Subject: Small pneumatic gripper for our assembly cells

Hello,

We build pick-and-place cells for small parts. We need a pneumatic radial gripper: two jaws that each swing 90°, so that the open fingers lie clear of the work and the cell needs no retract stroke. We would fit about 5,000 a year. It is a cheap product. We replace a worn gripper whole, but change fingers and switches ourselves.

Parts weigh up to 90 g and are held 40 mm from the pivots, from outside or inside. At 6 bar we need 0.72 N m over both jaws, in either direction. Supply is 2 to 8 bar. A swing may take 0.2 s. Each jaw must stand 60 N along its length, 4 N m sideways and 3.2 N m about its length. Free play should stay within 0.5° in any direction. We expect 10 million cycles in dusty halls at 5 to 60 °C. The cells are guarded, so a part may drop if the air fails.

With the jaws in any position, but without fingers and fittings, it must stay within 80 mm long, 60 mm wide and 65 mm high, and below 450 g.

It must fit what we have:
- Adapter plates with two fixings 41 mm apart, M5 from below or M4 from above, on 7 mm centring sleeves that stand 1.5 mm proud.
- Large fingers on two M5 screws per jaw, 27 mm apart, on the same sleeves.
- Small fingers, 15 mm wide, on two M3 countersunk screws 10 mm apart.
- M5 air fittings, and 4 mm proximity switches for round slots.

Please send us your proposal.

Regards,
Purchasing, assembly systems

The designer's answer:

**What the brief asks of the drive**

At 40 mm, 0.36 N m a jaw gives 9 N. Two fingers at a friction of 0.2 hold 2 × 0.2 × 9 = 3.6 N, four times the weight of 90 g. The rated torque therefore suits the payload at rest. At 2 bar a third of the hold is left, 1.2 N against 0.88 N, with little to spare for the cell's acceleration.

Seals, teeth and bearings take their share. I allow 75 % efficiency, so the piston must deliver 0.72 / 0.75 = 0.96 N m. The worst side load is 4 N m, or 188 N on a jaw top 21.3 mm above its pivot.

**Turning a stroke into two opposite swings**

| Choice | Taken | Alternative | Why it loses |
|---|---|---|---|
| Swing | Rack and pinion, 8 mm pitch radius | Crank pin in a slot across the piston | With the same 12.6 mm stroke its arm is 8.9 mm, but only 6.3 mm at both ends: 121 N × 6.3 × 75 % = 0.57 N m, too little at the closed end, where the jaws grip |
| Cylinder | Flat in the base, no rod | Upright, with a rod | Floor, piston, stroke and gland take about 31 mm and the whole about 62 mm. It fits, but adds a gland, and a 6 mm rod takes 14 % of the force one way |
| Bore | 16 mm | 12 mm | Needs a 14 mm pitch radius and 22 mm stroke; the web's slot, the seals' travel and the stroke each add about 10 mm, so the length grows to about 100 mm, over the limit |
| | | 20 mm | A 5.1 mm pinion does, but at 8 bar its flanks see about 1,050 MPa |
| Second jaw | Driven by the first pinion | Second piston and rack | Two more seals and another bore |

A 16 mm bore has 201 mm², so 6 bar gives 121 N and 8 bar 161 N. On 8 mm that is 0.97 and 1.29 N m. One double-ended piston has equal areas, so inside and outside grips are equally strong.

A rack under both pinions would turn them the same way. Mine drives only the front one, which turns the rear one 1:1. The rear pinion has a 5.8 mm groove, through which the 5 mm wide rack teeth pass.

**Teeth, and the play they cost**

Twenty teeth of module 0.8 give the 8 mm radius. A profile shift of 0.346 sets the pivots 16.5 mm apart. At 8 bar the rack flank sees √(171 × 113,000 / (π × 5 × 2.74)) = 670 MPa. I estimate that steel at 30 HRC bears 760. A rack 3.5 mm wide would see 800.

Each mesh has 0.04 mm of backlash, so that no parts need sorting. That is 0.29° at the front jaw and 0.57° at the rear, before bearing play. The play target is therefore missed about the pivots. To meet it at the rear jaw, meshes and bearings together may leave only 8 × 0.5 × π / 180 = 0.07 mm, less than the two meshes alone take now. That takes smaller bores in the bushes, and pinions and shafts sorted to each housing, which makes every gripper dearer; whether the hobbed teeth run true enough for it must still be tried.

**A housing that splits where there is no pressure**

A through-bored body needs end caps and gaskets. I use two identical zinc half shells, each with a blind bore, joined across the middle. One die makes both. The seam lies between the piston's two seals and carries no pressure. Each sealing lip stays at least 11.4 mm from it.

The rack's web reaches the piston through a slot that runs 8.3 mm into each shell. There the bore is relieved to 17 mm, so that the 16.6 mm seal lips pass the slot's edges uncut at assembly.

Four M3 screws hold the shells. Tightened to 1 N m, each gives about 1.7 kN, against 161 N of air force in all. Spigots at the threads locate the halves.

**Piston and rack**

The web is pressed into a blind socket in the acetal piston. With no other support, the socket would see about 12 MPa at 8 bar. The rack's 35 mm foot slides on a flat above the bore, bridges the slot throughout the stroke and takes part of that moment. It also takes the teeth's spreading force, 161 × tan 20° = 59 N.

Polyurethane buffers stop the piston on the bore floors, at 90° and at 2° past parallel. The work therefore stops the jaws before the buffer does.

**Pivots for side loads**

Each shaft is a plain 8.96 mm pin in two flanged iron bushes. Their bores are centred 15 mm apart, so 4 N m puts 267 N on each: 267 / (8.96 × 3.1) = 9.6 MPa. The flanges lie inside the walls, where a side load presses one onto its seat at 188 / 27 = 7 MPa. The pinion keeps both in.

Two flats at each shaft end turn the jaw. A shoulder screw pins each leg in height and seats on the shaft, so no screw preload passes through zinc.

**Materials and processes at 5,000 a year**

| Piece | Material | Process | What it asks of the shape |
|---|---|---|---|
| Half shell, 2 | Zinc | Die cast along the bore, machined, painted | Draft toward the ends; cored corners save mass |
| Jaw, 2 | Zinc | Die cast, machined, painted | Slides for pockets and finger holes |
| Cover | PA6 | Injection moulded | 1.3 mm frame, hollow below |
| Piston | Acetal | Injection moulded, ends turned | No parting line under the seals |
| Rack with web | 42CrMo4 | Metal injection moulded, hardened, ground | Hollow at the web's root for the wheel |
| Pinion, 2 | 42CrMo4, 30 HRC | Turned, hobbed | No quench to distort the bore |
| Pivot shaft, 2 | 42CrMo4 | Turned, milled, hardened, ground | One ground diameter |
| Bush, 4 | Cast iron | Turned | Bore and flange in one set-up |
| Buffer, 2 | TPU | Injection moulded | Barb that snaps in |
| Jaw screw, 4 | 23MnB4 | Cold headed, thread rolled | Cap head and shoulder |

Bought parts are the cup seals, 3 × 4 mm rod magnets, body screws and M5 slot nuts.

**Mounting, air and switches**

A steel nut is trapped between the shells in each ear. An M5 screw pulls it down from below; an M4 passes through it from above and bears on it. The jaws overhang the M4's head by 1 mm, so an M4 x 12 goes in from the side beneath them. At 2 N m an M5 gives 2 kN on 64 mm² of zinc, 31 MPa.

Each end has an M5 port with a 0.4 mm restrictor behind it. Tubes leave along the bore. The gripper has no cables; switches sit in a round slot on each side, and two magnets in the piston work them through the wall.

**Assembly sets the jaw angle**

1. Draw the bushes outward into their seats through the open seam. Hold each pinion on a dummy pin.
2. Fit the piston with its rack, then the nuts and the second shell, and tighten the body screws.
3. Lower the cover.
4. Hold the piston on its open stop with air and press in the shafts with their flats level. This times the jaws, so any tooth may meet any gap.
5. Press on the jaws and fit their screws.

The pressed shafts also lock the cover on, so seals cannot be changed in the field. That suits a gripper that is replaced whole.

**Check against the brief**

| Target | Verdict |
|---|---|
| Two 90° swings | Drawn for it: 12.57 mm of rack on an 8 mm radius, and 2° to spare. Not shown hot and damp: the piston then grows about 0.23 mm, which takes 1.7°; the length tolerances must be worked out and the bore depths set to suit |
| 0.72 N m at 6 bar, both ways | To be tested; 0.97 N m before losses |
| 2 to 8 bar | To be tested; seal friction matters most at 2 bar |
| 90 g at 40 mm | To be tested; fourfold hold at friction 0.2 and 6 bar, 1.4-fold at 2 bar. The buyer must name the acceleration and the lowest pressure for 90 g |
| 60 N, 4 N m, 3.2 N m | To be tested |
| 0.2 s | To be tested; about 0.16 s estimated |
| 0.5° play | Missed about the pivots: estimated 0.6° front, 1.2° rear. Sideways tilt is about 0.25°, and so is twist about the jaw's length |
| 10 million cycles, dust | To be tested. Not settled at 8 bar: work on the rear jaw alone would put √(171 × 113,000 / (π × 5.4 × 1.7)) = 820 MPa on the pinions' teeth, over the estimated 760. They need wider rims or harder steel, unless the buyer confirms that the work always loads both jaws |
| 5 to 60 °C | To be tested; the damp piston is estimated to swell to 15.89 mm in its 16 mm bore |
| 80 × 60 × 65 mm | Met: 70 × 52.6 × 55.7 mm, the height at mid-swing |
| 450 g | Met by estimate, about 350 g; to be weighed |
| Plates, fingers, fittings | Met: pitches of 41, 27 and 10 mm; a 17.2 mm window for the 15 mm finger; M5 ports; sleeve seats 1.6 mm deep in the base, 1.7 mm in the jaws, for 1.5 mm |
| Switches | 4.1 mm slots take the 4 mm switches; switching points to be tested |
| 5,000 a year, cheap | Processes suit the volume; not costed |

One trade-off remains. The grip is lost with the air, as the brief allows.

**Open points**

- Play about the pivots: the model that follows still has the unsorted fits. Its release waits for the buyer's answer: is 0.5° worth the closer bushes and the sorting, or will 1.2° do on empty jaws, since in a grip the air holds the teeth on one flank?
- Jaw fit: at its tight end the zinc yields against the shaft's flats. Before release, flats and keyseats need closer widths, or a sum and a test at 60 °C must show that the yielded fit stays tight.

design.py (build123d, millimetres) builds the pieces and their assembly, and ends with product, the parts list, where each made piece names the folder of its shop programs. Its other words: bodies: what moves as one, the first standing still; joins: how the copies of a body hold; joints: a tree, each at 0 in the pose drawn; stops: copies that meet at the end of a range; couples: gears, screws, belts and cables; order: each copy with the way it comes from, and how far; show: about six seconds of the product at work; stands: false if it is held, hung or bolted down; mounted: what a wall, door or bench holds; set: formed after fitting; yearly: how many are made in a year; spec: the ratings, loads, sizes and flows of such a product; drives: what moves each axis; tools: tool points with their payload; tolerances: datums, sizes and fits that matter, by piece. Part 1 of 2:

FILE: design.py
"""Pneumatic radial gripper, bore 16: a round piston swings two jaws 90 degrees each through a rack and two pinions.

X runs along the pivots, Y along the bore, Z up from the mounting face. The jaws are drawn closed.
"""
import math
from functools import cache

from build123d import *


# Castings
DRAFT_OUT = 0.5
DRAFT_IN = 1
DRAFT_SEAT = 1.5
DRAFT_PIN = 2
STOCK = 0.3  # left on the faces that are machined
EDGE_BREAK = 0.3

# Body, of two like half shells
# Widths and heights hold at the seam, and the draft takes 0.3 a side off them toward the ends
BODY_L = 64
BODY_W = 30.6
DECK_Z = 21.2
BODY_EDGE_R = 0.7
AXIS_Z = 10.5
BELLY_R = 10.35
BELLY_FOOT_X = 9.1
BELLY_ANGLE = 54
BELLY_NOTCH_R = 0.4

# Cylinder and air ports (M5, flat sealing face)
BORE_D = 16
BORE_CAST_D = 15.5
BORE_LEAD = 0.5  # at the seam
BORE_LEAD_ANGLE = 30
RELIEF_D = 17  # the seals' free lips, 16.6 across, pass the web's slot without touching it
RELIEF_L = 8.4  # from the seam
RELIEF_RAMP = 25  # degrees; behind the slot it closes the lips into the bore
PORT_BOSS_D = 9.8
PORT_BOSS_H = 3
PORT_M = 5
PORT_THREAD = 5
PORT_DRILL_D = 4.2
PORT_DRILL_DEPTH = 6.4
RESTRICTOR_D = 0.4  # a stroke takes 160 ms at 6 bar

# Round slots (C-slot) for 4 mm proximity switches
SLOT_X = 11.7
SLOT_D = 4.1  # the standard's size
SLOT_NECK = 2.7
SLOT_MOUTH = 3.1
SLOT_FLARE = 1.5
SLOT_CAST_D = 2.7
SLOT_CAST_NECK = 1.5

# Body screws, M3 x 35: two from each end, on a diagonal; tightened to 1 N m with a removable thread locker
SCREW_M = 3
SCREW_DRILL_D = 2.5
SCREW_X = 11.5
SCREW_RISE = 6.5
SCREW_L = 35
SCREW_HOLE_D = 3.3
SCREW_SEAT_D = 5.9  # leaves the head more room than the hole leaves the shank
SCREW_SEAT_DEPTH = 4.2
SCREW_THREAD = 8.2  # below the seam
SCREW_DRILL_DEPTH = 9.5
SCREW_CORE_DEPTH = 6.5
SPIGOT_D = 5
SPIGOT_H = 2
SPIGOT_PLAY = 0.05
SPIGOT_SEAT_DEPTH = 2.3
POCKET_X = 11.7  # pockets that core out the corners behind the threads
POCKET_W = 3.4
POCKET_Y = (11.6, 30.2)
POCKET_DEPTH = 6.8
PEG_WEB = 1.4  # parts the hole for the cover's peg from the deck's pocket

# Mounting ears: an M5 screw from below, or an M4 from above through the nut, presses the nut on a flat floor
# Tightened to 2 N m with a thread locker, each puts 2 kN on 64 mm2 of zinc, 31 MPa; the rated loads pull with 0.2 kN
EAR_X = 26.3
EAR_T = 2.1
EAR_TIP_Y = 13.2
EAR_ROOT_Y = 24.6
EAR_BOSS_Y = 6.9
EAR_BOSS_H = 8
EAR_BOSS_CORNER_X = 25
MOUNT_X = 20.5
MOUNT_M = 5
MOUNT_HOLE_D = 5.4
MOUNT_HEAD_D = 7.2  # takes an M4 cap head
SLEEVE_D = 7  # H8, for 7 h7 centring sleeves
SLEEVE_DEPTH = 1.6  # in the mounting face
NUT_W = 8
NUT_L = 11
NUT_H = 4
NUT_Z = 2.6
NUT_PLAY = 0.2

# Gearing: 7.2 degrees a millimetre; 6 bar gives 0.97 N m, or the rated 0.72 at 75 % efficiency
MODULE = 0.8
TEETH = 20
SHIFT = 0.346  # spreads the two pinions to the pivots' distance
PRESSURE_ANGLE = 20
# The backlash takes up the scatter of seats and teeth, so no piece is sorted. In a grip the air holds the teeth on one flank.
BACKLASH = 0.04  # in each mesh
THINNING = BACKLASH / 2  # off each tooth
PITCH_R = MODULE * TEETH / 2
DATUM_R = PITCH_R + SHIFT * MODULE
PITCH = math.pi * MODULE
SWING = 90
OVERCLOSE = 2  # degrees past parallel, so that the work stops the jaws before the buffer does
STROKE = PITCH_R * math.radians(SWING)
OVERTRAVEL = PITCH_R * math.radians(OVERCLOSE)

# Tower, and the ledges into which the rack runs
PIVOT_Y = 8.25
PIVOT_Z = 33.3
TOWER_W = 18.7
TOWER_R = 11
TOWER_FOOT_R = 0.8
TOWER_EDGE_R = 0.5
LEDGE_Y = 26.4
LEDGE_Z = 28.1
TOWER_WALL = 1.5
CHAMBER_W = 14.9
CHAMBER_TOP_W = 12.4  # the walls are thicker where they hold the bushes
CHAMBER_STEP_Z = (24.9, 25.5)
CHAMBER_FLOOR_Z = 18.3
RIDGE_FOOT_W = 12
SLIDEWAY_Z = 20
SLIDEWAY_W = 8.8
SLIDEWAY_L = 24.5
SLIDEWAY_CUTTER_D = 5
WEB_SLOT_W = 8  # guides the rack sideways
WEB_SLOT_L = 8.3  # from the seam

# Pivot bushes of grey iron, greased. They end flush with the tower, so that the cover passes over them.
# Their flanges lie inside, between wall and pinion: a side load on the jaw presses one onto its seat, and the pinion shuts both in
BUSH_D = 11
BUSH_PRESS = 0.03
BUSH_BORE = 9  # the pressing mandrel burnishes it back to size
BUSH_L = 2.9
BUSH_FLANGE_D = 13
BUSH_FLANGE_T = 0.8
BUSH_SEAT_D = 13.4

# Pivot shafts: plain ground pins with two flats at each end
JOURNAL_PLAY = 0.04
SHAFT_PILOT_D = 8.85  # the ends slip into the pinion ahead of the press fit
SHAFT_RAMP = 0.5
SHAFT_END_PLAY = 0.1  # between the keyseats' floors
SHAFT_CHAMFER = 0.5  # leads the jaw's legs over the ends
TONGUE_L = 2.6
TONGUE_PRESS = 0.05  # tight in the keyseats, by more than both widths scatter; the whole torque at 8 bar on one jaw adds about 45 MPa at their edges
SHAFT_SEAT_DEPTH = 1.6  # for the jaw screw's shoulder
SHAFT_RUN_OUT = 0.8  # drilled clear of the thread
SHAFT_THREAD = 7.5
SHAFT_DRILL_DEPTH = 9

# Jaw screws: the shoulder pins the leg to the shaft and seats on steel, so no preload passes through zinc; 0.6 N m, with a thread locker
HEAD_D = 5.5  # as ISO 4762 M3
HEAD_H = 3
HEAD_KEY = 2.5
HEAD_SOCKET = 1.6
HEAD_GAP = 0.1
SHOULDER_PLAY = 0.04
JAW_SCREW_THREAD = 5

# Pinions, alike at both ends
PINION_L = 11.2
PINION_BORE = 8.93  # H6, pressed on the h6 shaft
PINION_END_PLAY = 0.06
THRUST_BAND = 0.01  # either way, on each face that sets it
PINION_HUB_D = 13
NARROW_FACE = 2.7  # two rims, between which the rack's teeth pass

# Rack, one piece with the web that the piston drives; along Y from the web
RACK_W = 5
RACK_TEETH = 8
RACK_L = 35  # the foot bridges the slot all through the stroke, and takes a third or more of the web's moment
RACK_FOOT_W = 8.4
RACK_FOOT_H = 3.8
RACK_RELIEF_L = 8  # round the web's root, where the grinding wheel runs out
RACK_RELIEF_H = 0.5
WEB_W = 7.4
WEB_T = 3.2
WEB_CORNER_R = 0.6
WEB_ROOT_R = 0.4
WEB_TIP_Z = 6.3  # below the piston's axis, where it stops on the socket's floor
WEB_TIP_W = 3.4
WEB_TIP_ANGLE = 30
WEB_PRESS = 0.08  # at 8 bar the web presses its socket with 8 MPa when the jaws are parallel

# Piston of acetal, along Y from its middle
PISTON_L = 40.7
PISTON_D = 15.8  # the lands at both noses; damp and 60 C swell them to 15.89
LAND_EDGE = 0.2
PISTON_FLANGE_D = 15.5  # behind the seals, clear of the bore
PISTON_FLANGE_T = 2.4
PISTON_WAIST_D = 9.4
PISTON_CORE_D = 6
PISTON_CORE_DEPTH = 15.8
PISTON_BOSS_W = 11.6
PISTON_BOSS_L = 7.6
PISTON_RIB_T = 1.6
PISTON_RIB_D = 15.4
GROOVE_D = 10  # for a 16 x 10 x 2.55 cup seal
GROOVE_W = 3
GROOVE_Y = 15.7
SEAL_H = 2.55
MAGNET_D = 3  # rods, poled along the stroke: 10 mT at the switch, above 2.8 mT over one stretch of 7 mm
MAGNET_L = 4
MAGNET_X = 5.4
MAGNET_Y = 8.5  # away from the steel web
MAGNET_WALL = 1.4
MAGNET_PLAY = 0.1
STAKE_RIM = 0.6  # a hot punch turns this much of each pocket's rim over its magnet
STAKE_LIP = 0.6
STAKE_LIP_T = 0.4
BUFFER_D = 9
BUFFER_H = 1
BUFFER_VENT_D = 3
BUFFER_STEM_D = 5.9
BUFFER_BARB_D = 6.7
BARB_GROOVE_D = 6.8
BARB_GROOVE_DEPTH = 2
BARB_GROOVE_W = 1.3
BUFFER_CHANNEL_W = 1.2

# Cover
COVER_L = 63.8
COVER_W = 30
COVER_Z = 25.8
COVER_END_R = 2.5
COVER_EDGE_R = 0.8
COVER_DRAFT = 2
COVER_WALL = 1.3
OPENING_W = 19.1
OPENING_L = 53.1
CHEEK_R = 9.4
CHEEK_T = 0.7  # the cheeks lie on the tower's flanks, so that the cover slides down over it
CHEEK_HOLE_D = 12  # the press's anvil reaches the bush through it
PEG_RIB_T = 1.1  # two cross-ribbed pegs hold it on the deck
PEG_DEPTH = 3
PEG_CRUSH = 0.2

# Jaw, about its pivot; the outer face looks to -Y
JAW_W = 36
JAW_R = 7.2
JAW_H = 21.3
JAW_GAP = 21
BRIDGE_Z = 12.1
LIP_T = 1.8
STEP_Y = -5.1
RECESS_Y = -4.4
RECESS_W = 19.1
RECESS_CORNER_R = 0.9
WINDOW_W = 17.2
WINDOW_CORNER_R = 0.6
WINDOW_Y = 2.4
FINGER_PITCH = 10  # M3 countersunk screws for a finger in the window
FINGER_Z = 15.7
FINGER_HOLE_D = 3.2
FINGER_SINK_D = 6.7
TOP_PITCH = 27  # M5 threads under seats for 7 mm centring sleeves
TOP_M = 5
TOP_DRILL_D = 4.2
TOP_SEAT_DEPTH = 1.7
TOP_THREAD = 8.5  # from the top
TOP_DRILL_DEPTH = 10.5
HEX_AF = 5.8
HEX_FLOOR_X = 14.7
JAW_HOLE_D = 4  # reamed in line for the screws' shoulders
KEYSEAT_W = 5.6
KEYSEAT_SPAN = 26
KEYSEAT_Z = 4.6  # where its floor begins to run out
KEYSEAT_CUTTER_D = 12

END_Y = BODY_L / 2
PORT_Y = END_Y + PORT_BOSS_H
SCREW_SEAT_Y = END_Y - SCREW_SEAT_DEPTH
THROUGH_HOLES = [(-SCREW_X, AXIS_Z + SCREW_RISE), (SCREW_X, AXIS_Z - SCREW_RISE)]
THREADED_HOLES = [(-x, z) for x, z in THROUGH_HOLES]
SLOTS = [Location((SLOT_X, AXIS_Z)), Location((-SLOT_X, AXIS_Z), 180)]
SHAFT_L = KEYSEAT_SPAN - SHAFT_END_PLAY
TONGUE_W = KEYSEAT_W + TONGUE_PRESS
JOURNAL_D = BUSH_BORE - JOURNAL_PLAY
SHOULDER_D = JAW_HOLE_D - SHOULDER_PLAY
SHOULDER_L = HEX_FLOOR_X + HEAD_GAP - SHAFT_L / 2 + SHAFT_SEAT_DEPTH
BUSH_SEAT_X = (PINION_L + PINION_END_PLAY) / 2 + BUSH_FLANGE_T
BORE_DEPTH = PISTON_L / 2 + BUFFER_H + (STROKE + OVERTRAVEL) / 2
PISTON_Y = (OVERTRAVEL - STROKE) / 2
CAST_SEAM = Plane.XZ.offset(-STOCK)
CAST_BASE_Z = -2 * STOCK
POCKET_MOUTH_Z = DECK_Z + 0.5
PEG_Y = POCKET_Y[0] + POCKET_W / 2
COVER_FOOT = Plane.XY.offset(DECK_Z - 0.4)
RISING = (Align.CENTER, Align.CENTER, Align.MIN)
HANGING = (Align.CENTER, Align.CENTER, Align.MAX)
STANDING = (Align.CENTER, Align.MIN)


def tan(degrees):
    return math.tan(math.radians(degrees))


def drafted(sketch, plane, length, angle):
    """The sketch, which lies on the plane, drawn out along its normal with the sides leaning in."""
    with BuildPart() as prism:
        extrude(sketch, amount=length, dir=plane.z_dir)
        draft([f for f in prism.faces() if abs(f.normal_at().dot(plane.z_dir)) < 0.01], plane, angle)
    return prism.part


def core_pin(plane, d, length, angle, tip_r=0):
    """A tapered pin that stands on the plane, d across at its root."""
    with BuildPart() as pin:
        Cone(d / 2, d / 2 - length * tan(angle), length, align=RISING)
        if tip_r:
            fillet(pin.edges().sort_by(Axis.Z)[-1], tip_r)
    return plane * pin.solid()


def lead_in(plane, d, size=EDGE_BREAK):
    """The 45 degree chamfer at the mouth of a hole that runs along the plane's normal."""
    return core_pin(plane, d + 2 * size, size + 0.1, 45)


def straight(plane, d, length):
    """A cylinder that stands on the plane."""
    return Solid.make_cylinder(d / 2, length, plane)


def drilled(plane, d, depth, point=140):
    """A drilled hole along the plane's normal: full size to depth, then the drill's point."""
    with BuildPart() as hole:
        with BuildSketch(Plane.XZ):
            Polygon((0, 0), (d / 2, 0), (d / 2, depth), (0, depth + d / 2 / tan(point / 2)), align=None)
        revolve(axis=Axis.Z)
    return plane * hole.part


def facing(x, y, z, way):
    return Plane((x, y, z), z_dir=way)


def flank_edges(part):
    """The edges of the two faces that lie furthest out along X."""
    faces = part.faces().sort_by(Axis.X)
    return faces[0].edges() + faces[-1].edges()


def tower_side(radius, ledge_y, ledge_z, floor_z, angle):
    """Half the tower from the side: round about the pivot, with a ledge at its foot and draft toward the end."""
    top, wall_y = PIVOT_Z + radius, -PIVOT_Y - radius
    corner, foot, nose = (wall_y, top - radius * tan(angle)), (wall_y, ledge_z + (wall_y + ledge_y) * tan(2.5 * angle)), (-ledge_y, ledge_z)
    with BuildSketch(Plane.YZ) as side:
        Polygon((STOCK, floor_z), (STOCK, top + (PIVOT_Y + STOCK) * tan(angle)), corner, foot, nose, (-ledge_y, floor_z), align=None)
        for spot, r in ((corner, radius), (foot, TOWER_FOOT_R), (nose, TOWER_FOOT_R)):
            fillet(side.vertices().sort_by_distance((*spot, 0))[0], r)
    return side.sketch


@cache
def tower():
    with BuildPart() as part:
        extrude(tower_side(TOWER_R, LEDGE_Y, LEDGE_Z, DECK_Z - 1, DRAFT_OUT), amount=TOWER_W / 2, both=True)
        draft(part.faces().filter_by(Axis.X), CAST_SEAM, DRAFT_OUT)
        fillet([e for e in flank_edges(part) if e.center().Y < 0 and e.center().Z > DECK_Z], TOWER_EDGE_R)
    return part.part


@cache
def ear():
    """The half ear on the +X side: a plate, and the boss that traps the nut."""
    root_x = BODY_W / 2 - 1
    wall_x = BODY_W / 2 - EAR_ROOT_Y * tan(DRAFT_OUT)
    with BuildSketch(CAST_SEAM) as section:
        with Locations((root_x, CAST_BASE_Z)):
            Rectangle(EAR_X - root_x, EAR_T - CAST_BASE_Z, align=Align.MIN)
    with BuildPart() as plate:
        add(drafted(section.sketch, CAST_SEAM, END_Y, DRAFT_OUT))
        split(bisect_by=facing(wall_x, -EAR_ROOT_Y, 0, (EAR_TIP_Y - EAR_ROOT_Y, EAR_X - wall_x, 0)))
        fillet([e for e in plate.edges() if e.center().X > wall_x + 1 and e.center().Y < 0 and e.center().Z > 0], EDGE_BREAK)
    with BuildPart() as part:
        with BuildSketch(Plane.XY.offset(1)):
            with BuildLine():
                TangentArc((EAR_X, STOCK), (EAR_BOSS_CORNER_X, -EAR_BOSS_Y), tangent=(-tan(DRAFT_IN), -1))
                Line((EAR_BOSS_CORNER_X, -EAR_BOSS_Y), (wall_x + 1, -EAR_BOSS_Y))
                RadiusArc((wall_x + 1, -EAR_BOSS_Y), (wall_x, -EAR_BOSS_Y - 1), -1)
                Polyline((wall_x, -EAR_BOSS_Y - 1), (root_x, -EAR_BOSS_Y - 1), (root_x, STOCK), (EAR_X, STOCK))
            make_face()
        extrude(amount=EAR_BOSS_H, dir=(0, 0, 1))
        split(bisect_by=facing(0, 0, EAR_BOSS_H, (0, -tan(DRAFT_IN), 1)), keep=Keep.BOTTOM)
        fillet([e for e in part.edges() if e.center().X > wall_x + 2 and e.center().Y < 0 and e.center().Z > EAR_T], EDGE_BREAK)
        add(plate.part)
    return part.part


@cache
def shell_outside():
    """The half shell's outer form as cast, from the seam toward -Y."""
    with BuildSketch(CAST_SEAM) as section:
        with Locations((0, CAST_BASE_Z)):
            Rectangle(BODY_W, DECK_Z - CAST_BASE_Z, align=STANDING)
        fillet(section.vertices().group_by(Axis.Y)[-1], BODY_EDGE_R)
        rise = BELLY_FOOT_X * tan(BELLY_ANGLE)
        Polygon((-2 * BELLY_FOOT_X, -rise), (2 * BELLY_FOOT_X, -rise), (0, rise), align=None, mode=Mode.SUBTRACT)
        with Locations((0, AXIS_Z)):
            Circle(BELLY_R)
        fillet(section.vertices().filter_by_position(Axis.Y, 1, AXIS_Z), BELLY_NOTCH_R)
        with Locations(*SLOTS):
            flare = [(BODY_W / 2 - SLOT_X, SLOT_MOUTH / 2), (BODY_W / 2 - SLOT_X - SLOT_FLARE, SLOT_CAST_NECK / 2)]
            Polygon(*flare, *[(x, -z) for x, z in flare[::-1]], align=None, mode=Mode.SUBTRACT)
    with BuildSketch(CAST_SEAM) as keyhole:
        with Locations(SLOTS[0]):
            Circle(SLOT_CAST_D / 2)
            Rectangle(SLOT_D, SLOT_CAST_NECK, align=(Align.MIN, Align.CENTER))
    blade = drafted(keyhole.sketch, CAST_SEAM, END_Y + STOCK, -DRAFT_IN)
    with BuildPart() as part:
        add(drafted(section.sketch, CAST_SEAM, END_Y + STOCK, DRAFT_OUT))
        fillet(part.faces().sort_by(Axis.Y)[0].edges().filter_by_position(Axis.Z, SLOT_D, DECK_Z).filter_by(lambda e: abs(e.center().Z - AXIS_Z) > SLOT_MOUTH), EDGE_BREAK)
        add([blade, blade.mirror(Plane.YZ)], mode=Mode.SUBTRACT)
        add([tower(), ear(), ear().mirror(Plane.YZ)])
        add(core_pin(facing(0, -END_Y, AXIS_Z, (0, -1, 0)), PORT_BOSS_D, PORT_BOSS_H + STOCK, DRAFT_PIN))
        fillet(part.faces().filter_by(Axis.Y).sort_by(Axis.Y)[1].inner_wires()[0].edges(), EDGE_BREAK)
        add(core_pin(facing(0, -PORT_Y - STOCK, AXIS_Z, (0, 1, 0)), PORT_DRILL_D - STOCK, PORT_DRILL_DEPTH, DRAFT_PIN, tip_r=0.6), mode=Mode.SUBTRACT)
        for x, z in THROUGH_HOLES:
            add(core_pin(facing(x, -SCREW_SEAT_Y, z, (0, -1, 0)), SCREW_SEAT_D, SCREW_SEAT_DEPTH + 1, -DRAFT_IN), mode=Mode.SUBTRACT)
    return part.part


@cache
def gear_chamber():
    """The room for pinion and rack; its floor is a ridge over the bore, with the slot for the rack's web."""
    ridge_z, (step_z, wall_z) = SLIDEWAY_Z + STOCK, CHAMBER_STEP_Z
    half = [(SLIDEWAY_W / 2, ridge_z), (RIDGE_FOOT_W / 2, CHAMBER_FLOOR_Z), (CHAMBER_W / 2, CHAMBER_FLOOR_Z), (CHAMBER_W / 2, step_z),
            (CHAMBER_TOP_W / 2, wall_z), (CHAMBER_TOP_W / 2, PIVOT_Z + 2 * TOWER_R)]
    with BuildSketch(CAST_SEAM) as section:
        Polygon(*half, *[(-x, z) for x, z in half[::-1]], align=None)
    with BuildPart() as part:
        add(drafted(section.sketch, CAST_SEAM, LEDGE_Y, DRAFT_IN))
        side = tower_side(TOWER_R - TOWER_WALL, LEDGE_Y - TOWER_WALL, LEDGE_Z - TOWER_WALL, AXIS_Z, DRAFT_IN)
        extrude(side, amount=TOWER_W, both=True, mode=Mode.INTERSECT)
        walls = [f for f in part.faces() if abs(f.normal_at().X) > 0.9 and f.center().Z > wall_z]
        fillet([e for wall in walls for e in wall.edges() if e.center().Y < 0 and e.center().Z > wall_z], TOWER_EDGE_R)
        with BuildSketch(Plane.XY.offset(AXIS_Z)) as slot:
            tip = WEB_SLOT_W / 2 - WEB_SLOT_L * tan(DRAFT_IN)
            Polygon((-WEB_SLOT_W / 2, STOCK), (-tip, -WEB_SLOT_L), (tip, -WEB_SLOT_L), (WEB_SLOT_W / 2, STOCK), align=None)
            fillet(slot.vertices().group_by(Axis.Y)[0], WEB_CORNER_R)
        extrude(amount=DECK_Z + 1 - AXIS_Z)
    return part.part


def relief_radius(y):
    """Of the bore's relief, which widens toward the seam."""
    return RELIEF_D / 2 + (RELIEF_L + y) * tan(DRAFT_IN)


def bore_relief():
    """The bore is cast wider as far as the web's slot reaches; a ramp leads on from there."""
    ramp_y = -RELIEF_L - (RELIEF_D - BORE_CAST_D + 1) / 2 / tan(RELIEF_RAMP)
    with BuildPart() as part:
        with BuildSketch(Plane.XY.offset(AXIS_Z)):
            Polygon((0, STOCK), (0, ramp_y), ((BORE_CAST_D - 1) / 2, ramp_y), (RELIEF_D / 2, -RELIEF_L), (relief_radius(STOCK), STOCK), align=None)
        revolve(axis=Axis((0, 0, AXIS_Z), (0, 1, 0)))
    return part.part


@cache
def nut_room():
    """Half the nut's pocket and of the holes above and below it, about the screw's axis. The floor is level; the roof has the draft of both."""
    deep, high = NUT_L / 2 + NUT_PLAY, NUT_Z + NUT_H + NUT_PLAY
    with BuildPart() as part:
        with BuildSketch(Plane.YZ):
            Polygon((STOCK, NUT_Z), (STOCK, high + (deep + STOCK) * tan(DRAFT_SEAT)), (-deep, high), (-deep, NUT_Z), align=None)
        extrude(amount=NUT_W / 2 + NUT_PLAY, both=True)
        draft(part.faces().filter_by(Axis.X), CAST_SEAM, DRAFT_IN)
        for d, low, top in ((SLEEVE_D - 2 * STOCK, -1, SLEEVE_DEPTH - STOCK), (MOUNT_HOLE_D, 0, NUT_Z + 1), (MOUNT_HEAD_D, high - 1, EAR_BOSS_H + 1)):
            with BuildSketch(Plane.XY.offset(low)):
                Circle(d / 2)
                Rectangle(d, d, align=STANDING)
            extrude(amount=top - low)
    return part.part


def corner_pockets():
    """The pocket in the deck, with the hole for the cover's peg, and the one in the underside, behind the two threads."""
    pockets = []
    for (x, _), z, way in zip(THREADED_HOLES, (POCKET_MOUTH_Z, CAST_BASE_Z), (-1, 1)):
        plane = Plane((math.copysign(POCKET_X, x), 0, z), x_dir=(0, -1, 0), z_dir=(0, 0, way))
        start = POCKET_Y[0]
        with BuildSketch(plane) as mouth:
            if z == POCKET_MOUTH_Z:
                with Locations((PEG_Y, 0)):
                    Circle(POCKET_W / 2)
                start += POCKET_W + PEG_WEB
            with Locations((start, 0)):
                RectangleRounded(POCKET_Y[1] - start, POCKET_W, 1.2, align=(Align.MIN, Align.CENTER))
        pockets.append(Part() + [drafted(face, plane, POCKET_DEPTH + 0.5, DRAFT_PIN) for face in mouth.sketch.faces()])
    return pockets


def shell_rooms():
    """What the die's core forms from the seam."""
    inward = (0, -1, 0)
    long_hole = SCREW_SEAT_Y + STOCK
    return [
        core_pin(facing(0, STOCK, AXIS_Z, inward), BORE_CAST_D, BORE_DEPTH, DRAFT_IN, tip_r=0.6),
        bore_relief(),
        gear_chamber(),
        *[Pos(x, 0, 0) * nut_room() for x in (-MOUNT_X, MOUNT_X)],
        *[core_pin(facing(x, STOCK, z, inward), SCREW_HOLE_D + 2 * long_hole * tan(DRAFT_IN), long_hole, DRAFT_IN) for x, z in THROUGH_HOLES],
    ]


def thread_leads():
    """Short cored leads for the drill, through the spigots."""
    return [core_pin(facing(x, SPIGOT_H, z, (0, -1, 0)), SCREW_DRILL_D - 0.2, SCREW_CORE_DEPTH, DRAFT_PIN, tip_r=0.5) for x, z in THREADED_HOLES]


def cast_spigots():
    return [core_pin(facing(x, STOCK, z, (0, 1, 0)), SPIGOT_D + 2 * STOCK, SPIGOT_H - STOCK, DRAFT_PIN) for x, z in THREADED_HOLES]


@cache
def shell_casting():
    with BuildPart() as part:
        add(shell_outside())
        add(cast_spigots())
        add(shell_rooms() + corner_pockets() + thread_leads(), mode=Mode.SUBTRACT)
    return part.part


@cache
def make_half_shell():
    inward, cut = (0, -1, 0), Mode.SUBTRACT
    with BuildPart() as part:
        add(shell_casting())
        # mounting face, seam with its spigots, and the port's sealing face
        split(bisect_by=Plane.XY)
        with BuildSketch(Plane.XZ):
            Rectangle(3 * EAR_X, 3 * PIVOT_Z + BODY_L)
            with Locations(*THREADED_HOLES):
                Circle((SPIGOT_D - SPIGOT_PLAY) / 2, mode=cut)
        extrude(amount=-2 * SPIGOT_H, mode=cut)
        chamfer([e for f in part.faces().group_by(Axis.Y)[-1] for e in f.outer_wire().edges()], EDGE_BREAK)
        split(bisect_by=Plane.XZ.offset(PORT_Y), keep=Keep.BOTTOM)
        chamfer(part.faces().sort_by(Axis.Y)[0].outer_wire().edges(), EDGE_BREAK)
        # bore with its lead-in, restrictor and port
        steps = [(PORT_M, -PORT_Y, PORT_THREAD - PORT_Y), (PORT_DRILL_D, PORT_THREAD - PORT_Y, PORT_DRILL_DEPTH - PORT_Y),
                 (RESTRICTOR_D, PORT_DRILL_DEPTH - PORT_Y, -BORE_DEPTH), (BORE_D, -BORE_DEPTH, -2 * BORE_LEAD)]
        mouth_r = relief_radius(-BORE_LEAD) + BORE_LEAD * tan(BORE_LEAD_ANGLE)
        with BuildSketch(Plane.XY.offset(AXIS_Z)):
            Polygon((0, 0), (0, -PORT_Y), *[(d / 2, y) for d, *ends in steps for y in ends], (mouth_r - 2 * BORE_LEAD * tan(BORE_LEAD_ANGLE), -2 * BORE_LEAD), (mouth_r, 0), align=None)
        revolve(axis=Axis((0, 0, AXIS_Z), (0, 1, 0)), mode=cut)
        # slideway of the rack
        with BuildSketch(Plane.XZ):
            with Locations((0, SLIDEWAY_Z + SLIDEWAY_CUTTER_D / 2)):
                SlotCenterToCenter(SLIDEWAY_W, SLIDEWAY_CUTTER_D)
        extrude(amount=SLIDEWAY_L, mode=cut)
        # switch slots
        with BuildSketch(Plane.XZ):
            with Locations(*SLOTS):
                Circle(SLOT_D / 2)
                Rectangle(SLOT_D, SLOT_NECK, align=(Align.MIN, Align.CENTER))
        extrude(amount=END_Y, mode=cut)
        # recesses for the twin's spigots, and threads for its screws
        with BuildSketch(Plane.XZ):
            with Locations(*THROUGH_HOLES):
                Circle(SPIGOT_D / 2)
        extrude(amount=SPIGOT_SEAT_DEPTH, mode=cut)
        add([lead_in(facing(x, 0, z, inward), SPIGOT_D) for x, z in THROUGH_HOLES], mode=cut)
        for x, z in THREADED_HOLES:
            mouth = facing(x, SPIGOT_H, z, inward)
            add([drilled(mouth, SCREW_DRILL_D, SPIGOT_H + SCREW_DRILL_DEPTH), straight(mouth, SCREW_M, SPIGOT_H + SCREW_THREAD)], mode=cut)
        # half seats for the centring sleeves
        for x in (-MOUNT_X, MOUNT_X):
            mouth = facing(x, 0, 0, (0, 0, 1))
            add([straight(mouth, SLEEVE_D, SLEEVE_DEPTH), lead_in(mouth, SLEEVE_D)], mode=cut)
        # seats of the bushes, and of their flanges on the inside of the walls
        with BuildSketch(Plane.YZ):
            with Locations((-PIVOT_Y, PIVOT_Z)):
                Circle(BUSH_D / 2)
        extrude(amount=TOWER_W, both=True, mode=cut)
        for side in (1, -1):
            seat = facing(side * BUSH_SEAT_X, -PIVOT_Y, PIVOT_Z, (-side, 0, 0))
            add([straight(seat, BUSH_SEAT_D, 2 * BUSH_FLANGE_T), lead_in(seat.reverse(), BUSH_D)], mode=cut)
    return part.part


@cache
def jaw_outside():
    """The jaw's block as cast: the die parts at the height of the pivot, and slides form the two sides."""
    waist = Vector(JAW_R, 0).rotate(Axis.Z, DRAFT_OUT)
    top = waist.X - (JAW_H - waist.Y) * tan(DRAFT_OUT)
    with BuildPart() as part:
        with BuildSketch(Plane.YZ):
            with BuildLine():
                Polyline(waist, (top, JAW_H), (-top, JAW_H), (-waist.X, waist.Y))
                ThreePointArc((-waist.X, waist.Y), (0, -JAW_R), waist)
            make_face()
        extrude(amount=JAW_W / 2, both=True)
        fillet(part.edges() - part.edges().filter_by(Axis.X).group_by(Axis.Z)[0], EDGE_BREAK)
    return part.part


@cache
def jaw_gap():
    """The room between the legs, with the recess that clears the ledge when the jaw is open."""
    low, top = -JAW_R - 1, JAW_H - LIP_T
    half = lambda width, z: width / 2 + (BRIDGE_Z - z) * tan(DRAFT_IN)
    floor = lambda y, z: y + (FINGER_Z - z) * tan(DRAFT_PIN)
    with BuildPart() as seat:
        with BuildSketch(Plane.YZ):
            Polygon((-2 * JAW_R, BRIDGE_Z - 1), (floor(RECESS_Y, BRIDGE_Z - 1), BRIDGE_Z - 1), (floor(RECESS_Y, top), top), (-2 * JAW_R, top), align=None)
        extrude(amount=RECESS_W / 2, both=True)
        draft(seat.faces().filter_by(Axis.X), Plane.XY.offset(FINGER_Z), DRAFT_PIN)
    with BuildPart() as keyseats:  # cast narrow, with a funnel at the heel
        with BuildSketch(Plane.YZ):
            neck = KEYSEAT_W / 2 - STOCK
            side = [(neck + 1.5, low), (neck, low + 3), (neck - STOCK, KEYSEAT_Z)]
            Polygon(*side, *[(-y, z) for y, z in side[::-1]], align=None)
        extrude(amount=KEYSEAT_SPAN / 2 - 1.5 * STOCK, both=True)
        draft(keyseats.faces().filter_by(Axis.X), Plane.XY, DRAFT_SEAT)
    with BuildPart() as part:
        with BuildSketch(Plane.XZ) as front:
            Polygon((-half(JAW_GAP, low), low), (half(JAW_GAP, low), low), (half(JAW_GAP, top), top), (-half(JAW_GAP, top), top), align=None)
            fillet(front.vertices().group_by(Axis.Y)[-1], RECESS_CORNER_R)
        extrude(amount=2 * JAW_R, both=True)
        with BuildSketch(Plane.YZ):
            Polygon((floor(STEP_Y, BRIDGE_Z), BRIDGE_Z), (3 * JAW_R, BRIDGE_Z), (3 * JAW_R, JAW_H), (floor(STEP_Y, JAW_H), JAW_H), align=None)
        extrude(amount=JAW_W, both=True, mode=Mode.SUBTRACT)
        add([seat.part, keyseats.part])
    return part.part


def jaw_top_cores():
    """The finger window and the cored leads of the two top mounts."""
    top = Plane((0, 0, JAW_H), x_dir=(1, 0, 0), z_dir=(0, 0, -1))
    with BuildSketch(top) as window:
        with Locations((0, -WINDOW_Y - JAW_R)):
            RectangleRounded(WINDOW_W, 2 * JAW_R, WINDOW_CORNER_R)
    cores = [drafted(window.sketch, top, JAW_H - BRIDGE_Z, DRAFT_IN)]
    for x in (-TOP_PITCH / 2, TOP_PITCH / 2):
        mouth = facing(x, 0, JAW_H, (0, 0, -1))
        cores += [core_pin(mouth, SLEEVE_D - 2 * STOCK, TOP_SEAT_DEPTH - STOCK, 2 * DRAFT_PIN), core_pin(mouth, TOP_DRILL_D - STOCK, TOP_DRILL_DEPTH, DRAFT_PIN)]
    return cores


def jaw_hex_pocket(side):
    """The hexagonal pocket for a jaw screw, with the cored hole through the leg and its lead-in."""
    floor = Plane((side * HEX_FLOOR_X, 0, 0), x_dir=(0, 0, 1), z_dir=(side, 0, 0))
    with BuildSketch(floor) as hexagon:
        RegularPolygon(HEX_AF / 2, 6, major_radius=False)
    with BuildPart() as part:
        add(drafted(hexagon.sketch, floor, JAW_W / 2 - HEX_FLOOR_X + 0.5, -DRAFT_IN))
        add(core_pin(floor.reverse(), JAW_HOLE_D - 2 * STOCK, HEX_FLOOR_X - JAW_GAP / 2, DRAFT_PIN))
        add(core_pin(floor.reverse(), JAW_HOLE_D + 2 * EDGE_BREAK, 1, 45))
    return part.part


def jaw_finger_holes():
    """Two countersunk holes through the bridge, formed by a slide."""
    r, sink, start, end = FINGER_HOLE_D / 2, FINGER_SINK_D / 2, RECESS_Y - 0.2, WINDOW_Y + 0.5
    throat = r + (WINDOW_Y - RECESS_Y) * tan(DRAFT_IN)
    with BuildPart() as hole:
        with BuildSketch(Plane.XY):
            Polygon((0, start), (sink + RECESS_Y - start, start), (throat, RECESS_Y + sink - throat), (r, end), (0, end), align=None)
        revolve(axis=Axis.Y)
    return [Pos(x, 0, FINGER_Z) * hole.part for x in (-FINGER_PITCH / 2, FINGER_PITCH / 2)]


@cache
def jaw_casting():
    with BuildPart() as part:
        add(jaw_outside())
        add([jaw_gap(), *jaw_top_cores(), jaw_hex_pocket(1), jaw_hex_pocket(-1), *jaw_finger_holes()], mode=Mode.SUBTRACT)
    return part.part


@cache
def make_jaw():
    with BuildPart() as part:
        add(jaw_casting())
        # keyseats for the shaft's flats, open toward the heel
        with BuildSketch(Plane.XZ) as keyseats:
            with Locations((0, KEYSEAT_Z + KEYSEAT_CUTTER_D / 2)):
                Rectangle(KEYSEAT_SPAN, JAW_H, align=(Align.CENTER, Align.MAX))
            fillet(keyseats.vertices().group_by(Axis.Y)[-1], KEYSEAT_CUTTER_D / 2)
        extrude(amount=KEYSEAT_W / 2, both=True, mode=Mode.SUBTRACT)
        # holes for the screws' shoulders
        with BuildSketch(Plane.YZ):
            Circle(JAW_HOLE_D / 2)
        extrude(amount=JAW_W, both=True, mode=Mode.SUBTRACT)
        # finger mounts on top
        for x in (-TOP_PITCH / 2, TOP_PITCH / 2):
            mouth = facing(x, 0, JAW_H, (0, 0, -1))
            add([drilled(mouth, TOP_DRILL_D, TOP_DRILL_DEPTH), straight(mouth, TOP_M, TOP_THREAD), straight(mouth, SLEEVE_D, TOP_SEAT_DEPTH),
                 lead_in(mouth, SLEEVE_D)], mode=Mode.SUBTRACT)
    return part.part


def deck_parting():
    """All that lies under the deck, which falls from the seam toward both ends."""
    with BuildPart() as part:
        with BuildSketch(Plane.YZ):
            Polygon((-BODY_L, -BODY_L), (BODY_L, -BODY_L), (BODY_L, DECK_Z - BODY_L * tan(DRAFT_OUT)), (0, DECK_Z), (-BODY_L, DECK_Z - BODY_L * tan(DRAFT_OUT)), align=None)
        extrude(amount=BODY_L, both=True)
    return part.part


def cover_block(inset, edge_r):
    """The frame's block, less inset all round: well rounded at the ends, lightly along the sides."""
    foot_z, top_z, end = COVER_FOOT.origin.Z, COVER_Z - inset, COVER_L / 2 - inset
    lean = (top_z - foot_z) * tan(COVER_DRAFT)
    with BuildPart() as part:
        with BuildSketch(Plane.YZ) as side:
            Polygon((-end, foot_z), (end, foot_z), (end - lean, top_z), (lean - end, top_z), align=None)
            fillet(side.vertices().group_by(Axis.Y)[-1], COVER_END_R - inset)
        extrude(amount=COVER_W / 2 - inset, both=True)
        draft(part.faces().filter_by(Axis.X), COVER_FOOT, COVER_DRAFT)
        fillet([e for e in flank_edges(part) if e.center().Z > DECK_Z], edge_r)
    return part.part


@cache
def cover_outside():
    """The frame and the two cheeks as one block."""
    root, top = COVER_Z - 1, PIVOT_Z + CHEEK_R
    foot, head = [PIVOT_Y + CHEEK_R + (PIVOT_Z - z) * tan(DRAFT_IN) for z in (root, top)]
    with BuildPart() as part:
        with BuildSketch(Plane.YZ) as side:
            Polygon((-foot, root), (foot, root), (head, top), (-head, top), align=None)
            fillet(side.vertices().group_by(Axis.Y)[-1], CHEEK_R)
        extrude(amount=OPENING_W / 2 + CHEEK_T, both=True)
        draft(part.faces().filter_by(Axis.X), COVER_FOOT, DRAFT_OUT)
        add(cover_block(0, COVER_EDGE_R))
    return part.part


def peg_roots():
    """In the frame's ceiling, over the deck's two holes."""
    return [Plane((side * POCKET_X, -side * PEG_Y, COVER_Z - COVER_WALL), x_dir=(1, 0, 0), z_dir=(0, 0, -1)) for side in (1, -1)]


def cover_ribs(across, along):
    ribs = []
    for plane in peg_roots():
        with BuildSketch(plane) as root:
            Rectangle(across, along)
        ribs.append(drafted(root.sketch, plane, plane.origin.Z - DECK_Z + PEG_DEPTH, DRAFT_IN))
    return ribs


@cache
def cover_pegs():
    """Two crossed ribs each, tapered like their holes, which crush the ribs' edges."""
    with BuildPart() as crosses:
        add(cover_ribs(2 * POCKET_W, PEG_RIB_T) + cover_ribs(PEG_RIB_T, 2 * POCKET_W))
    with BuildPart() as part:
        for plane in peg_roots():
            root_d = POCKET_W + PEG_CRUSH + 2 * (plane.origin.Z - POCKET_MOUTH_Z) * tan(DRAFT_PIN)
            add(core_pin(plane, root_d, plane.origin.Z - DECK_Z + PEG_DEPTH, DRAFT_PIN, tip_r=0.6))
        add(crosses.part, mode=Mode.INTERSECT)
    return part.part


@cache
def cover_rooms():
    """The opening for the tower, and the channel that hollows the frame from below."""
    foot_z = COVER_FOOT.origin.Z
    with BuildSketch(COVER_FOOT) as opening:
        RectangleRounded(OPENING_W, OPENING_L, 0.4)
    with BuildSketch(COVER_FOOT) as skirt:
        RectangleRounded(OPENING_W + 2 * CHEEK_T, OPENING_L + 2 * CHEEK_T, 1.2)
    with BuildPart() as channel:
        add(cover_block(COVER_WALL, 0.6))
        add(drafted(skirt.sketch, COVER_FOOT, COVER_Z - foot_z, -DRAFT_IN), mode=Mode.SUBTRACT)
        fillet(channel.faces().sort_by(Axis.Z)[-1].inner_wires()[0].edges(), 0.5)
        add([cover_pegs(), *cover_ribs(POCKET_W + COVER_WALL, PEG_RIB_T)], mode=Mode.SUBTRACT)
    return [drafted(opening.sketch, COVER_FOOT, PIVOT_Z + CHEEK_R + 1 - foot_z, DRAFT_OUT), channel.part]


@cache
def make_cover():
    with BuildPart() as part:
        add(cover_outside())
        add([deck_parting(), *cover_rooms()], mode=Mode.SUBTRACT)
        add(cover_pegs())
        with BuildSketch(Plane.YZ):
            with Locations((-PIVOT_Y, PIVOT_Z), (PIVOT_Y, PIVOT_Z)):
                Circle(CHEEK_HOLE_D / 2)
        extrude(amount=COVER_W, both=True, mode=Mode.SUBTRACT)
    return part.part


@cache
def piston_outside(stock=0):
    """A spool with a seal groove and a land at each end; its waist has ribs, a boss for the web and two for the magnets. stock is left for the lathe."""
    nose, flange, lean = PISTON_L / 2, GROOVE_Y - PISTON_FLANGE_T, stock / 2
    r, rim, floor = PISTON_D / 2 + stock, PISTON_FLANGE_D / 2, GROOVE_D / 2 + stock
    near, far = GROOVE_Y + stock, GROOVE_Y + GROOVE_W - stock
    half = [(PISTON_WAIST_D / 2, flange - 0.3), (rim - EDGE_BREAK, flange), (rim + stock, flange + EDGE_BREAK + stock), (rim + stock, near - lean), (floor, near),
            (floor, far), (r - LAND_EDGE / 2, far + lean), (r, far + lean + LAND_EDGE), (r, nose + stock - lean - EDGE_BREAK), (r - EDGE_BREAK, nose + stock - lean), (0, nose + stock)]
    with BuildSketch(Plane.YZ) as socket_boss:
        Rectangle(PISTON_BOSS_L, PISTON_D + 1)
    with BuildSketch(Plane.YZ) as magnet_boss:
        with Locations((MAGNET_Y, 0)):
            RectangleRounded(MAGNET_L + 2 * MAGNET_WALL, MAGNET_D + 2 * MAGNET_WALL, 1)
    with BuildPart() as waist:
        add([drafted(socket_boss.sketch, Plane.YZ, PISTON_BOSS_W / 2, DRAFT_IN), drafted(magnet_boss.sketch, Plane.YZ, PISTON_D / 2, DRAFT_OUT)])
        mirror(about=Plane.YZ)
        with BuildSketch(Plane.XZ):
            Rectangle(PISTON_RIB_T, PISTON_D)
            t = PISTON_RIB_T / 2
            Polygon((-r, -t), (0, -t - r * tan(DRAFT_IN)), (r, -t), (r, t), (0, t + r * tan(DRAFT_IN)), (-r, t), align=None)
        extrude(amount=flange + 0.5, both=True)
        Cylinder(PISTON_RIB_D / 2, PISTON_L, rotation=(90, 0, 0), mode=Mode.INTERSECT)
    with BuildPart() as part:
        with BuildSketch(Plane.XY) as spool:
            Polygon(*[(r, -y) for r, y in half[::-1]], *half, align=None)
            fillet(spool.vertices().group_by(Axis.X)[1], 0.8)
        revolve(axis=Axis.Y)
        add(waist.part)
    return part.part


def piston_cores(stock=0):
    mouth_d = PISTON_CORE_D + 2 * stock * tan(DRAFT_IN)
    return [core_pin(facing(0, side * (PISTON_L / 2 + stock), 0, (0, -side, 0)), mouth_d, PISTON_CORE_DEPTH + stock, DRAFT_IN, tip_r=1) for side in (1, -1)]


def magnet_pockets():
    """A trough in each side, in which the rod lies along the stroke."""
    d, length = MAGNET_D + MAGNET_PLAY, MAGNET_L + MAGNET_PLAY
    with BuildPart() as trough:
        with BuildSketch(Plane.XZ.offset(-MAGNET_Y)):
            with Locations((MAGNET_X + MAGNET_PLAY / 2, 0)):
                Circle(d / 2)
                Rectangle(PISTON_D / 2, d, align=(Align.MIN, Align.CENTER))
        extrude(amount=length / 2, both=True)
    return [trough.part, trough.part.mirror(Plane.YZ)]


def web(undersize=0):
    """The rack's web, about the piston's axis: a tapered blade with a bevelled tip."""
    root = Plane((0, 0, SLIDEWAY_Z + RACK_RELIEF_H - AXIS_Z), x_dir=(1, 0, 0), z_dir=(0, 0, -1))
    with BuildSketch(root) as section:
        RectangleRounded(WEB_W - undersize, WEB_T - undersize, WEB_CORNER_R - undersize / 2)
    with BuildPart() as part:
        add(drafted(section.sketch, root, root.origin.Z + WEB_TIP_Z, DRAFT_OUT))
        for side in (1, -1):
            split(bisect_by=facing(side * WEB_TIP_W / 2, 0, -WEB_TIP_Z, (-side * tan(WEB_TIP_ANGLE), 0, 1)))
    return part.part


@cache
def piston_blank():
    with BuildPart() as part:
        add(piston_outside())
        add([*piston_cores(), *magnet_pockets(), web(WEB_PRESS)], mode=Mode.SUBTRACT)
        for side in (1, -1):  # grooves for the buffers' barbs
            add(straight(facing(0, side * (PISTON_L / 2 - BARB_GROOVE_DEPTH), 0, (0, -side, 0)), BARB_GROOVE_D, BARB_GROOVE_W), mode=Mode.SUBTRACT)
    return part.part


@cache
def make_piston():
    """As staked over its two magnets."""
    with BuildPart() as part:
        add(piston_blank())
        for side in (1, -1):
            lip = Plane((side * (MAGNET_X + MAGNET_D / 2), MAGNET_Y, 0), x_dir=(0, 1, 0), z_dir=(side, 0, 0))
            with BuildSketch(lip) as punch:
                RectangleRounded(MAGNET_L + 2 * STAKE_RIM, MAGNET_D + 2 * STAKE_RIM, STAKE_RIM)
            extrude(amount=1, mode=Mode.SUBTRACT)
            with BuildSketch(lip):
                add(punch.sketch_local)
                RectangleRounded(MAGNET_L - 2 * STAKE_LIP, MAGNET_D - 2 * STAKE_LIP, STAKE_LIP / 2, mode=Mode.SUBTRACT)
            extrude(amount=STAKE_LIP_T)
    return part.part


@cache
def rack_bar():
    """The foot with its teeth. Origin on the web's axis, in the sliding face."""
    pitch_z = PIVOT_Z - DATUM_R - SLIDEWAY_Z
    root_z, tip_z = pitch_z - 1.25 * MODULE, pitch_z + MODULE
    half = lambda z: PITCH / 4 - THINNING / 2 - (z - pitch_z) * tan(PRESSURE_ANGLE)
    last = -PIVOT_Y - PISTON_Y + 1.5 * PITCH
    teeth = [(last - k * PITCH + way * half(z), z) for k in range(RACK_TEETH) for way, z in ((1, root_z), (1, tip_z), (-1, tip_z), (-1, root_z))]
    with BuildSketch() as foot:
        RectangleRounded(RACK_FOOT_W, RACK_L, 1)
    with BuildPart() as rib:
        with BuildSketch(Plane.YZ) as side:
            Polygon((teeth[0][0] + tan(PRESSURE_ANGLE), root_z - 1), *teeth[1:-1], (teeth[-1][0] - tan(PRESSURE_ANGLE), root_z - 1), align=None)
            fillet(side.vertices().group_by(Axis.Y)[1], 0.3 * MODULE)
        extrude(amount=RACK_W / 2, both=True)
        draft(rib.faces().filter_by(Axis.X), Plane.XY.offset(pitch_z), DRAFT_IN)
    with BuildPart() as part:
        add([drafted(foot.sketch, Plane.XY, RACK_FOOT_H, DRAFT_IN), rib.part])
    return part.part


@cache
def make_rack():
    with BuildPart() as blade:
        add(Pos(0, 0, AXIS_Z - SLIDEWAY_Z) * web())
        chamfer(blade.faces().sort_by(Axis.Z)[0].edges().filter_by(Axis.X), EDGE_BREAK)
    with BuildPart() as part:
        add(rack_bar())
        with BuildSketch(Plane.YZ):  # the hollow round the web's root, and a lead-in at each end
            Trapezoid(RACK_RELIEF_L, RACK_RELIEF_H, 45, align=STANDING)
            with Locations((-RACK_L / 2, 0), (RACK_L / 2, 0)):
                RegularPolygon(EDGE_BREAK, 4)
        extrude(amount=RACK_FOOT_W, both=True, mode=Mode.SUBTRACT)
        add(blade.part)
        hollow = part.faces().filter_by(Axis.Z).sort_by_distance((0, 0, RACK_RELIEF_H))[0]
        fillet(hollow.inner_wires()[0].edges(), WEB_ROOT_R)
    return part.part


def involute_teeth():
    """The pinions' outline, with a tooth on +X."""
    base_r, root_r, tip_r = PITCH_R * math.cos(math.radians(PRESSURE_ANGLE)), DATUM_R - 1.25 * MODULE, DATUM_R + MODULE
    involute = lambda r: math.sqrt((r / base_r) ** 2 - 1) - math.acos(base_r / r)
    half = lambda r: (PITCH / 4 + SHIFT * MODULE * tan(PRESSURE_ANGLE) - THINNING / 2) / PITCH_R + involute(PITCH_R) - involute(r)
    radii = [base_r + (tip_r - base_r) * (k / 5) ** 1.5 for k in range(6)]
    polar = lambda r, a: (r * math.cos(a), r * math.sin(a))
    step, foot = 2 * math.pi / TEETH, half(base_r) + 0.1 / root_r
    with BuildSketch() as outline:
        with BuildLine():
            for k in range(TEETH):
                a = k * step
                for way in (-1, 1):
                    Line(polar(root_r, a + way * foot), polar(base_r, a + way * half(base_r)))
                    Spline(*[polar(r, a + way * half(r)) for r in radii])
                ThreePointArc(polar(tip_r, a - half(tip_r)), polar(tip_r, a), polar(tip_r, a + half(tip_r)))
                ThreePointArc(polar(root_r, a + foot), polar(root_r, a + step / 2), polar(root_r, a + step - foot))
        make_face()
    return outline.sketch


@cache
def make_wide_pinion():
    """A plain bore for the shaft; the flat ends run on the bushes' flanges."""
    with BuildPart() as part:
        extrude(involute_teeth(), amount=PINION_L, dir=(0, 0, 1))
        Cylinder(PINION_BORE / 2, PINION_L, align=RISING, mode=Mode.SUBTRACT)
        for z, way in ((0, 1), (PINION_L, -1)):
            add(lead_in(facing(0, 0, z, (0, 0, way)), PINION_BORE), mode=Mode.SUBTRACT)
    return part.part


@cache
def make_narrow_pinion():
    """The wide one with a groove, through which the rack runs."""
    with BuildPart() as part:
        add(make_wide_pinion())
        with BuildSketch(Plane.XY.offset(NARROW_FACE)):
            Circle(TOWER_R)
            Circle(PINION_HUB_D / 2, mode=Mode.SUBTRACT)
        extrude(amount=PINION_L - 2 * NARROW_FACE, mode=Mode.SUBTRACT)
    return part.part

@cache
def make_pivot_shaft():
    """One diameter for pinion and bushes; each end has two flats for the jaw, and a seat and thread for its screw."""
    end, pilot = SHAFT_L / 2, SHAFT_PILOT_D / 2
    half = [(JOURNAL_D / 2, end - TONGUE_L - SHAFT_RAMP), (pilot, end - TONGUE_L), (pilot, end - SHAFT_CHAMFER), (pilot - SHAFT_CHAMFER, end), (0, end)]
    with BuildPart() as part:
        with BuildSketch(Plane.XZ):
            Polygon(*[(r, -z) for r, z in half[::-1]], *half, align=None)
        revolve(axis=Axis.Z)
        for side in (1, -1):
            mouth = Plane((0, 0, side * end), x_dir=(1, 0, 0), z_dir=(0, 0, -side))
            with BuildSketch(mouth):
                Rectangle(2 * JOURNAL_D, 2 * JOURNAL_D)
                Rectangle(TONGUE_W, 2 * JOURNAL_D, mode=Mode.SUBTRACT)
            extrude(amount=TONGUE_L, mode=Mode.SUBTRACT)
            add([drilled(mouth, SCREW_DRILL_D, SHAFT_DRILL_DEPTH), straight(mouth, SCREW_M, SHAFT_THREAD), straight(mouth, JAW_HOLE_D, SHAFT_SEAT_DEPTH),
                 lead_in(mouth, JAW_HOLE_D)], mode=Mode.SUBTRACT)
    return part.part


@cache
def make_bush():
    """The flange stands on z = 0, the sleeve hangs below it. The flange's bevel leads the pinion in, and keeps its thrust over the sleeve."""
    bore, sleeve, rim, c = BUSH_BORE / 2, (BUSH_D + BUSH_PRESS) / 2, BUSH_FLANGE_D / 2, EDGE_BREAK
    with BuildPart() as part:
        with BuildSketch(Plane.XZ):
            Polygon((bore, c - BUSH_L), (bore + c, -BUSH_L), (sleeve - c / 2, -BUSH_L), (sleeve, c - BUSH_L), (sleeve, 0),
                    (rim, 0), (rim, BUSH_FLANGE_T - c), (sleeve, BUSH_FLANGE_T), (bore + c, BUSH_FLANGE_T), (bore, BUSH_FLANGE_T - c), align=None)
        revolve(axis=Axis.Z)
    return part.part


@cache
def make_buffer():
    """A barbed plug. Its hole vents the piston's core, and two crossed channels let air past its head at the end of the stroke."""
    with BuildPart() as part:
        with BuildSketch(Plane.XZ):
            vent, stem, barb = BUFFER_VENT_D / 2, BUFFER_STEM_D / 2, BUFFER_BARB_D / 2
            catch, tip = -BARB_GROOVE_DEPTH, 0.1 - BARB_GROOVE_DEPTH - BARB_GROOVE_W
            Polygon((vent + 0.1, tip), (stem - 0.3, tip), (barb, catch - 0.3), (barb, catch), (stem, catch), (stem, 0),
                    (BUFFER_D / 2, 0), (BUFFER_D / 2 - 0.1, BUFFER_H), (vent, BUFFER_H), align=None)
        revolve(axis=Axis.Z)
        with BuildSketch(Plane.XY.offset(BUFFER_H / 2)):
            Rectangle(2 * BUFFER_D, BUFFER_CHANNEL_W)
            Rectangle(BUFFER_CHANNEL_W, 2 * BUFFER_D)
        extrude(amount=BUFFER_H, mode=Mode.SUBTRACT)
    return part.part


def make_cup_seal():
    """Bought; drawn free, with its lips pressing on bore and groove. The heel stands on z = 0."""
    inner, outer = GROOVE_D / 2, BORE_D / 2
    middle = (inner + outer) / 2
    with BuildPart() as part:
        with BuildSketch(Plane.XZ):
            Polygon((inner, 0), (outer - 0.3, 0), (outer - 0.3, 1), (outer + 0.3, SEAL_H - 0.4), (outer - 0.3, SEAL_H), (middle + 0.4, 1.2), (middle - 0.4, 1.2),
                    (inner + 0.5, SEAL_H), (inner - 0.2, SEAL_H - 0.4), (inner, 1), align=None)
        revolve(axis=Axis.Z)
    return part.part


def cap_head():
    """As ISO 4762 M3, standing on z = 0."""
    with BuildPart() as part:
        Cylinder(HEAD_D / 2, HEAD_H, align=RISING)
        chamfer(part.faces().sort_by(Axis.Z)[-1].edges(), EDGE_BREAK)
        with BuildSketch(Plane.XY.offset(HEAD_H)):
            RegularPolygon(HEAD_KEY / 2, 6, major_radius=False)
        extrude(amount=-HEAD_SOCKET, mode=Mode.SUBTRACT)
        add(lead_in(facing(0, 0, HEAD_H, (0, 0, -1)), HEAD_KEY), mode=Mode.SUBTRACT)
    return part.part


def make_body_screw():
    """ISO 4762 M3."""
    with BuildPart() as part:
        add(cap_head())
        Cylinder(SCREW_M / 2, SCREW_L, align=HANGING)
        chamfer(part.faces().sort_by(Axis.Z)[0].edges(), EDGE_BREAK)
    return part.part


@cache
def make_jaw_screw():
    """A cap screw with a fitting shoulder."""
    with BuildPart() as part:
        add(cap_head())
        Cylinder(SHOULDER_D / 2, SHOULDER_L, align=HANGING)
        chamfer(part.faces().sort_by(Axis.Z)[0].edges(), 0.1)
        Cylinder(SCREW_M / 2, SHOULDER_L + JAW_SCREW_THREAD, align=HANGING)
        chamfer(part.faces().sort_by(Axis.Z)[0].edges(), EDGE_BREAK)
    return part.part


def make_nut():
    """A flat slot nut M5, countersunk on top."""
    with BuildPart() as part:
        with BuildSketch():
            RectangleRounded(NUT_W, NUT_L, 0.5)
            Circle(MOUNT_M / 2, mode=Mode.SUBTRACT)
        extrude(amount=NUT_H)
        add(lead_in(facing(0, 0, NUT_H, (0, 0, -1)), MOUNT_M), mode=Mode.SUBTRACT)
    return part.part


def make_magnet():
    """A rod, poled along its axis."""
    with BuildPart() as part:
        Cylinder(MAGNET_D / 2, MAGNET_L, align=RISING)
        chamfer(part.edges().filter_by(GeomType.CIRCLE), 0.2)
    return part.part


def along(x, y, z, way, x_dir=None):
    """Places a round piece with its axis along way."""
    return Plane((x, y, z), x_dir=x_dir, z_dir=way).location


if __name__ == "__main__":
    shell, jaw, shaft, bush, seal, buffer = make_half_shell(), make_jaw(), make_pivot_shaft(), make_bush(), make_cup_seal(), make_buffer()
    body_screw, jaw_screw, nut, magnet = make_body_screw(), make_jaw_screw(), make_nut(), make_magnet()
    sides = (-1, 1)
    assembly = Compound(children=[
        Location((0, 0, 0)) * shell,  # Half shell-1
        Location((0, 0, 0), (0, 0, 180)) * shell,  # Half shell-2
        Location((0, 0, 0)) * make_cover(),  # Cover-1
        *[along(-end * x, end * SCREW_SEAT_Y, z, (0, end, 0)) * body_screw for end in sides for x, z in THROUGH_HOLES],  # Body screw
        *[Location((side * MOUNT_X, 0, NUT_Z)) * nut for side in sides],  # Mounting nut
        *[along(side * BUSH_SEAT_X, end * PIVOT_Y, PIVOT_Z, (-side, 0, 0)) * bush for end in sides for side in sides],  # Bush
        Location((0, PISTON_Y, AXIS_Z)) * make_piston(),  # Piston-1
        Location((0, PISTON_Y, SLIDEWAY_Z)) * make_rack(),  # Rack-1
        *[along(0, PISTON_Y + end * GROOVE_Y, AXIS_Z, (0, end, 0)) * seal for end in sides],  # Cup seal
        *[along(0, PISTON_Y + end * PISTON_L / 2, AXIS_Z, (0, end, 0)) * buffer for end in sides],  # Buffer
        *[along(side * MAGNET_X, PISTON_Y + MAGNET_Y - MAGNET_L / 2, AXIS_Z, (0, 1, 0)) * magnet for side in sides],  # Magnet
        along(PINION_L / 2, -PIVOT_Y, PIVOT_Z, (-1, 0, 0), (0, 1, 0)) * make_wide_pinion(),  # Wide pinion-1
        along(PINION_L / 2, PIVOT_Y, PIVOT_Z, (-1, 0, 0), (0, 1, 0)) * Rot(0, 0, 180 / TEETH) * make_narrow_pinion(),  # Narrow pinion-1
        *[along(0, end * PIVOT_Y, PIVOT_Z, (1, 0, 0), (0, 1, 0)) * shaft for end in sides],  # Pivot shaft
        Location((0, -PIVOT_Y, PIVOT_Z)) * jaw,  # Jaw-1
        Location((0, PIVOT_Y, PIVOT_Z), (0, 0, 180)) * jaw,  # Jaw-2
        *[along(side * (HEX_FLOOR_X + HEAD_GAP), end * PIVOT_Y, PIVOT_Z, (side, 0, 0)) * jaw_screw for end in sides for side in sides],  # Jaw screw
    ])

# Supply: air at 2 to 8 bar from the host's 5/2 valve. The front port (-Y) opens the jaws, the rear port closes them.
# Bores, seals, teeth, slideway and bushes are greased.
# The gripper has no electrics: the magnets work the user's proximity switches in the two slots.
PAINT = "#d6d6d8 paint"
AREA = math.pi * BORE_D ** 2 / 4
HOUSING = ["Half shell-1", "Half shell-2"]
BUSH_WAY = BUSH_L + 1
product = {
    "name": "Pneumatic radial gripper, bore 16",
    "yearly": 5000,
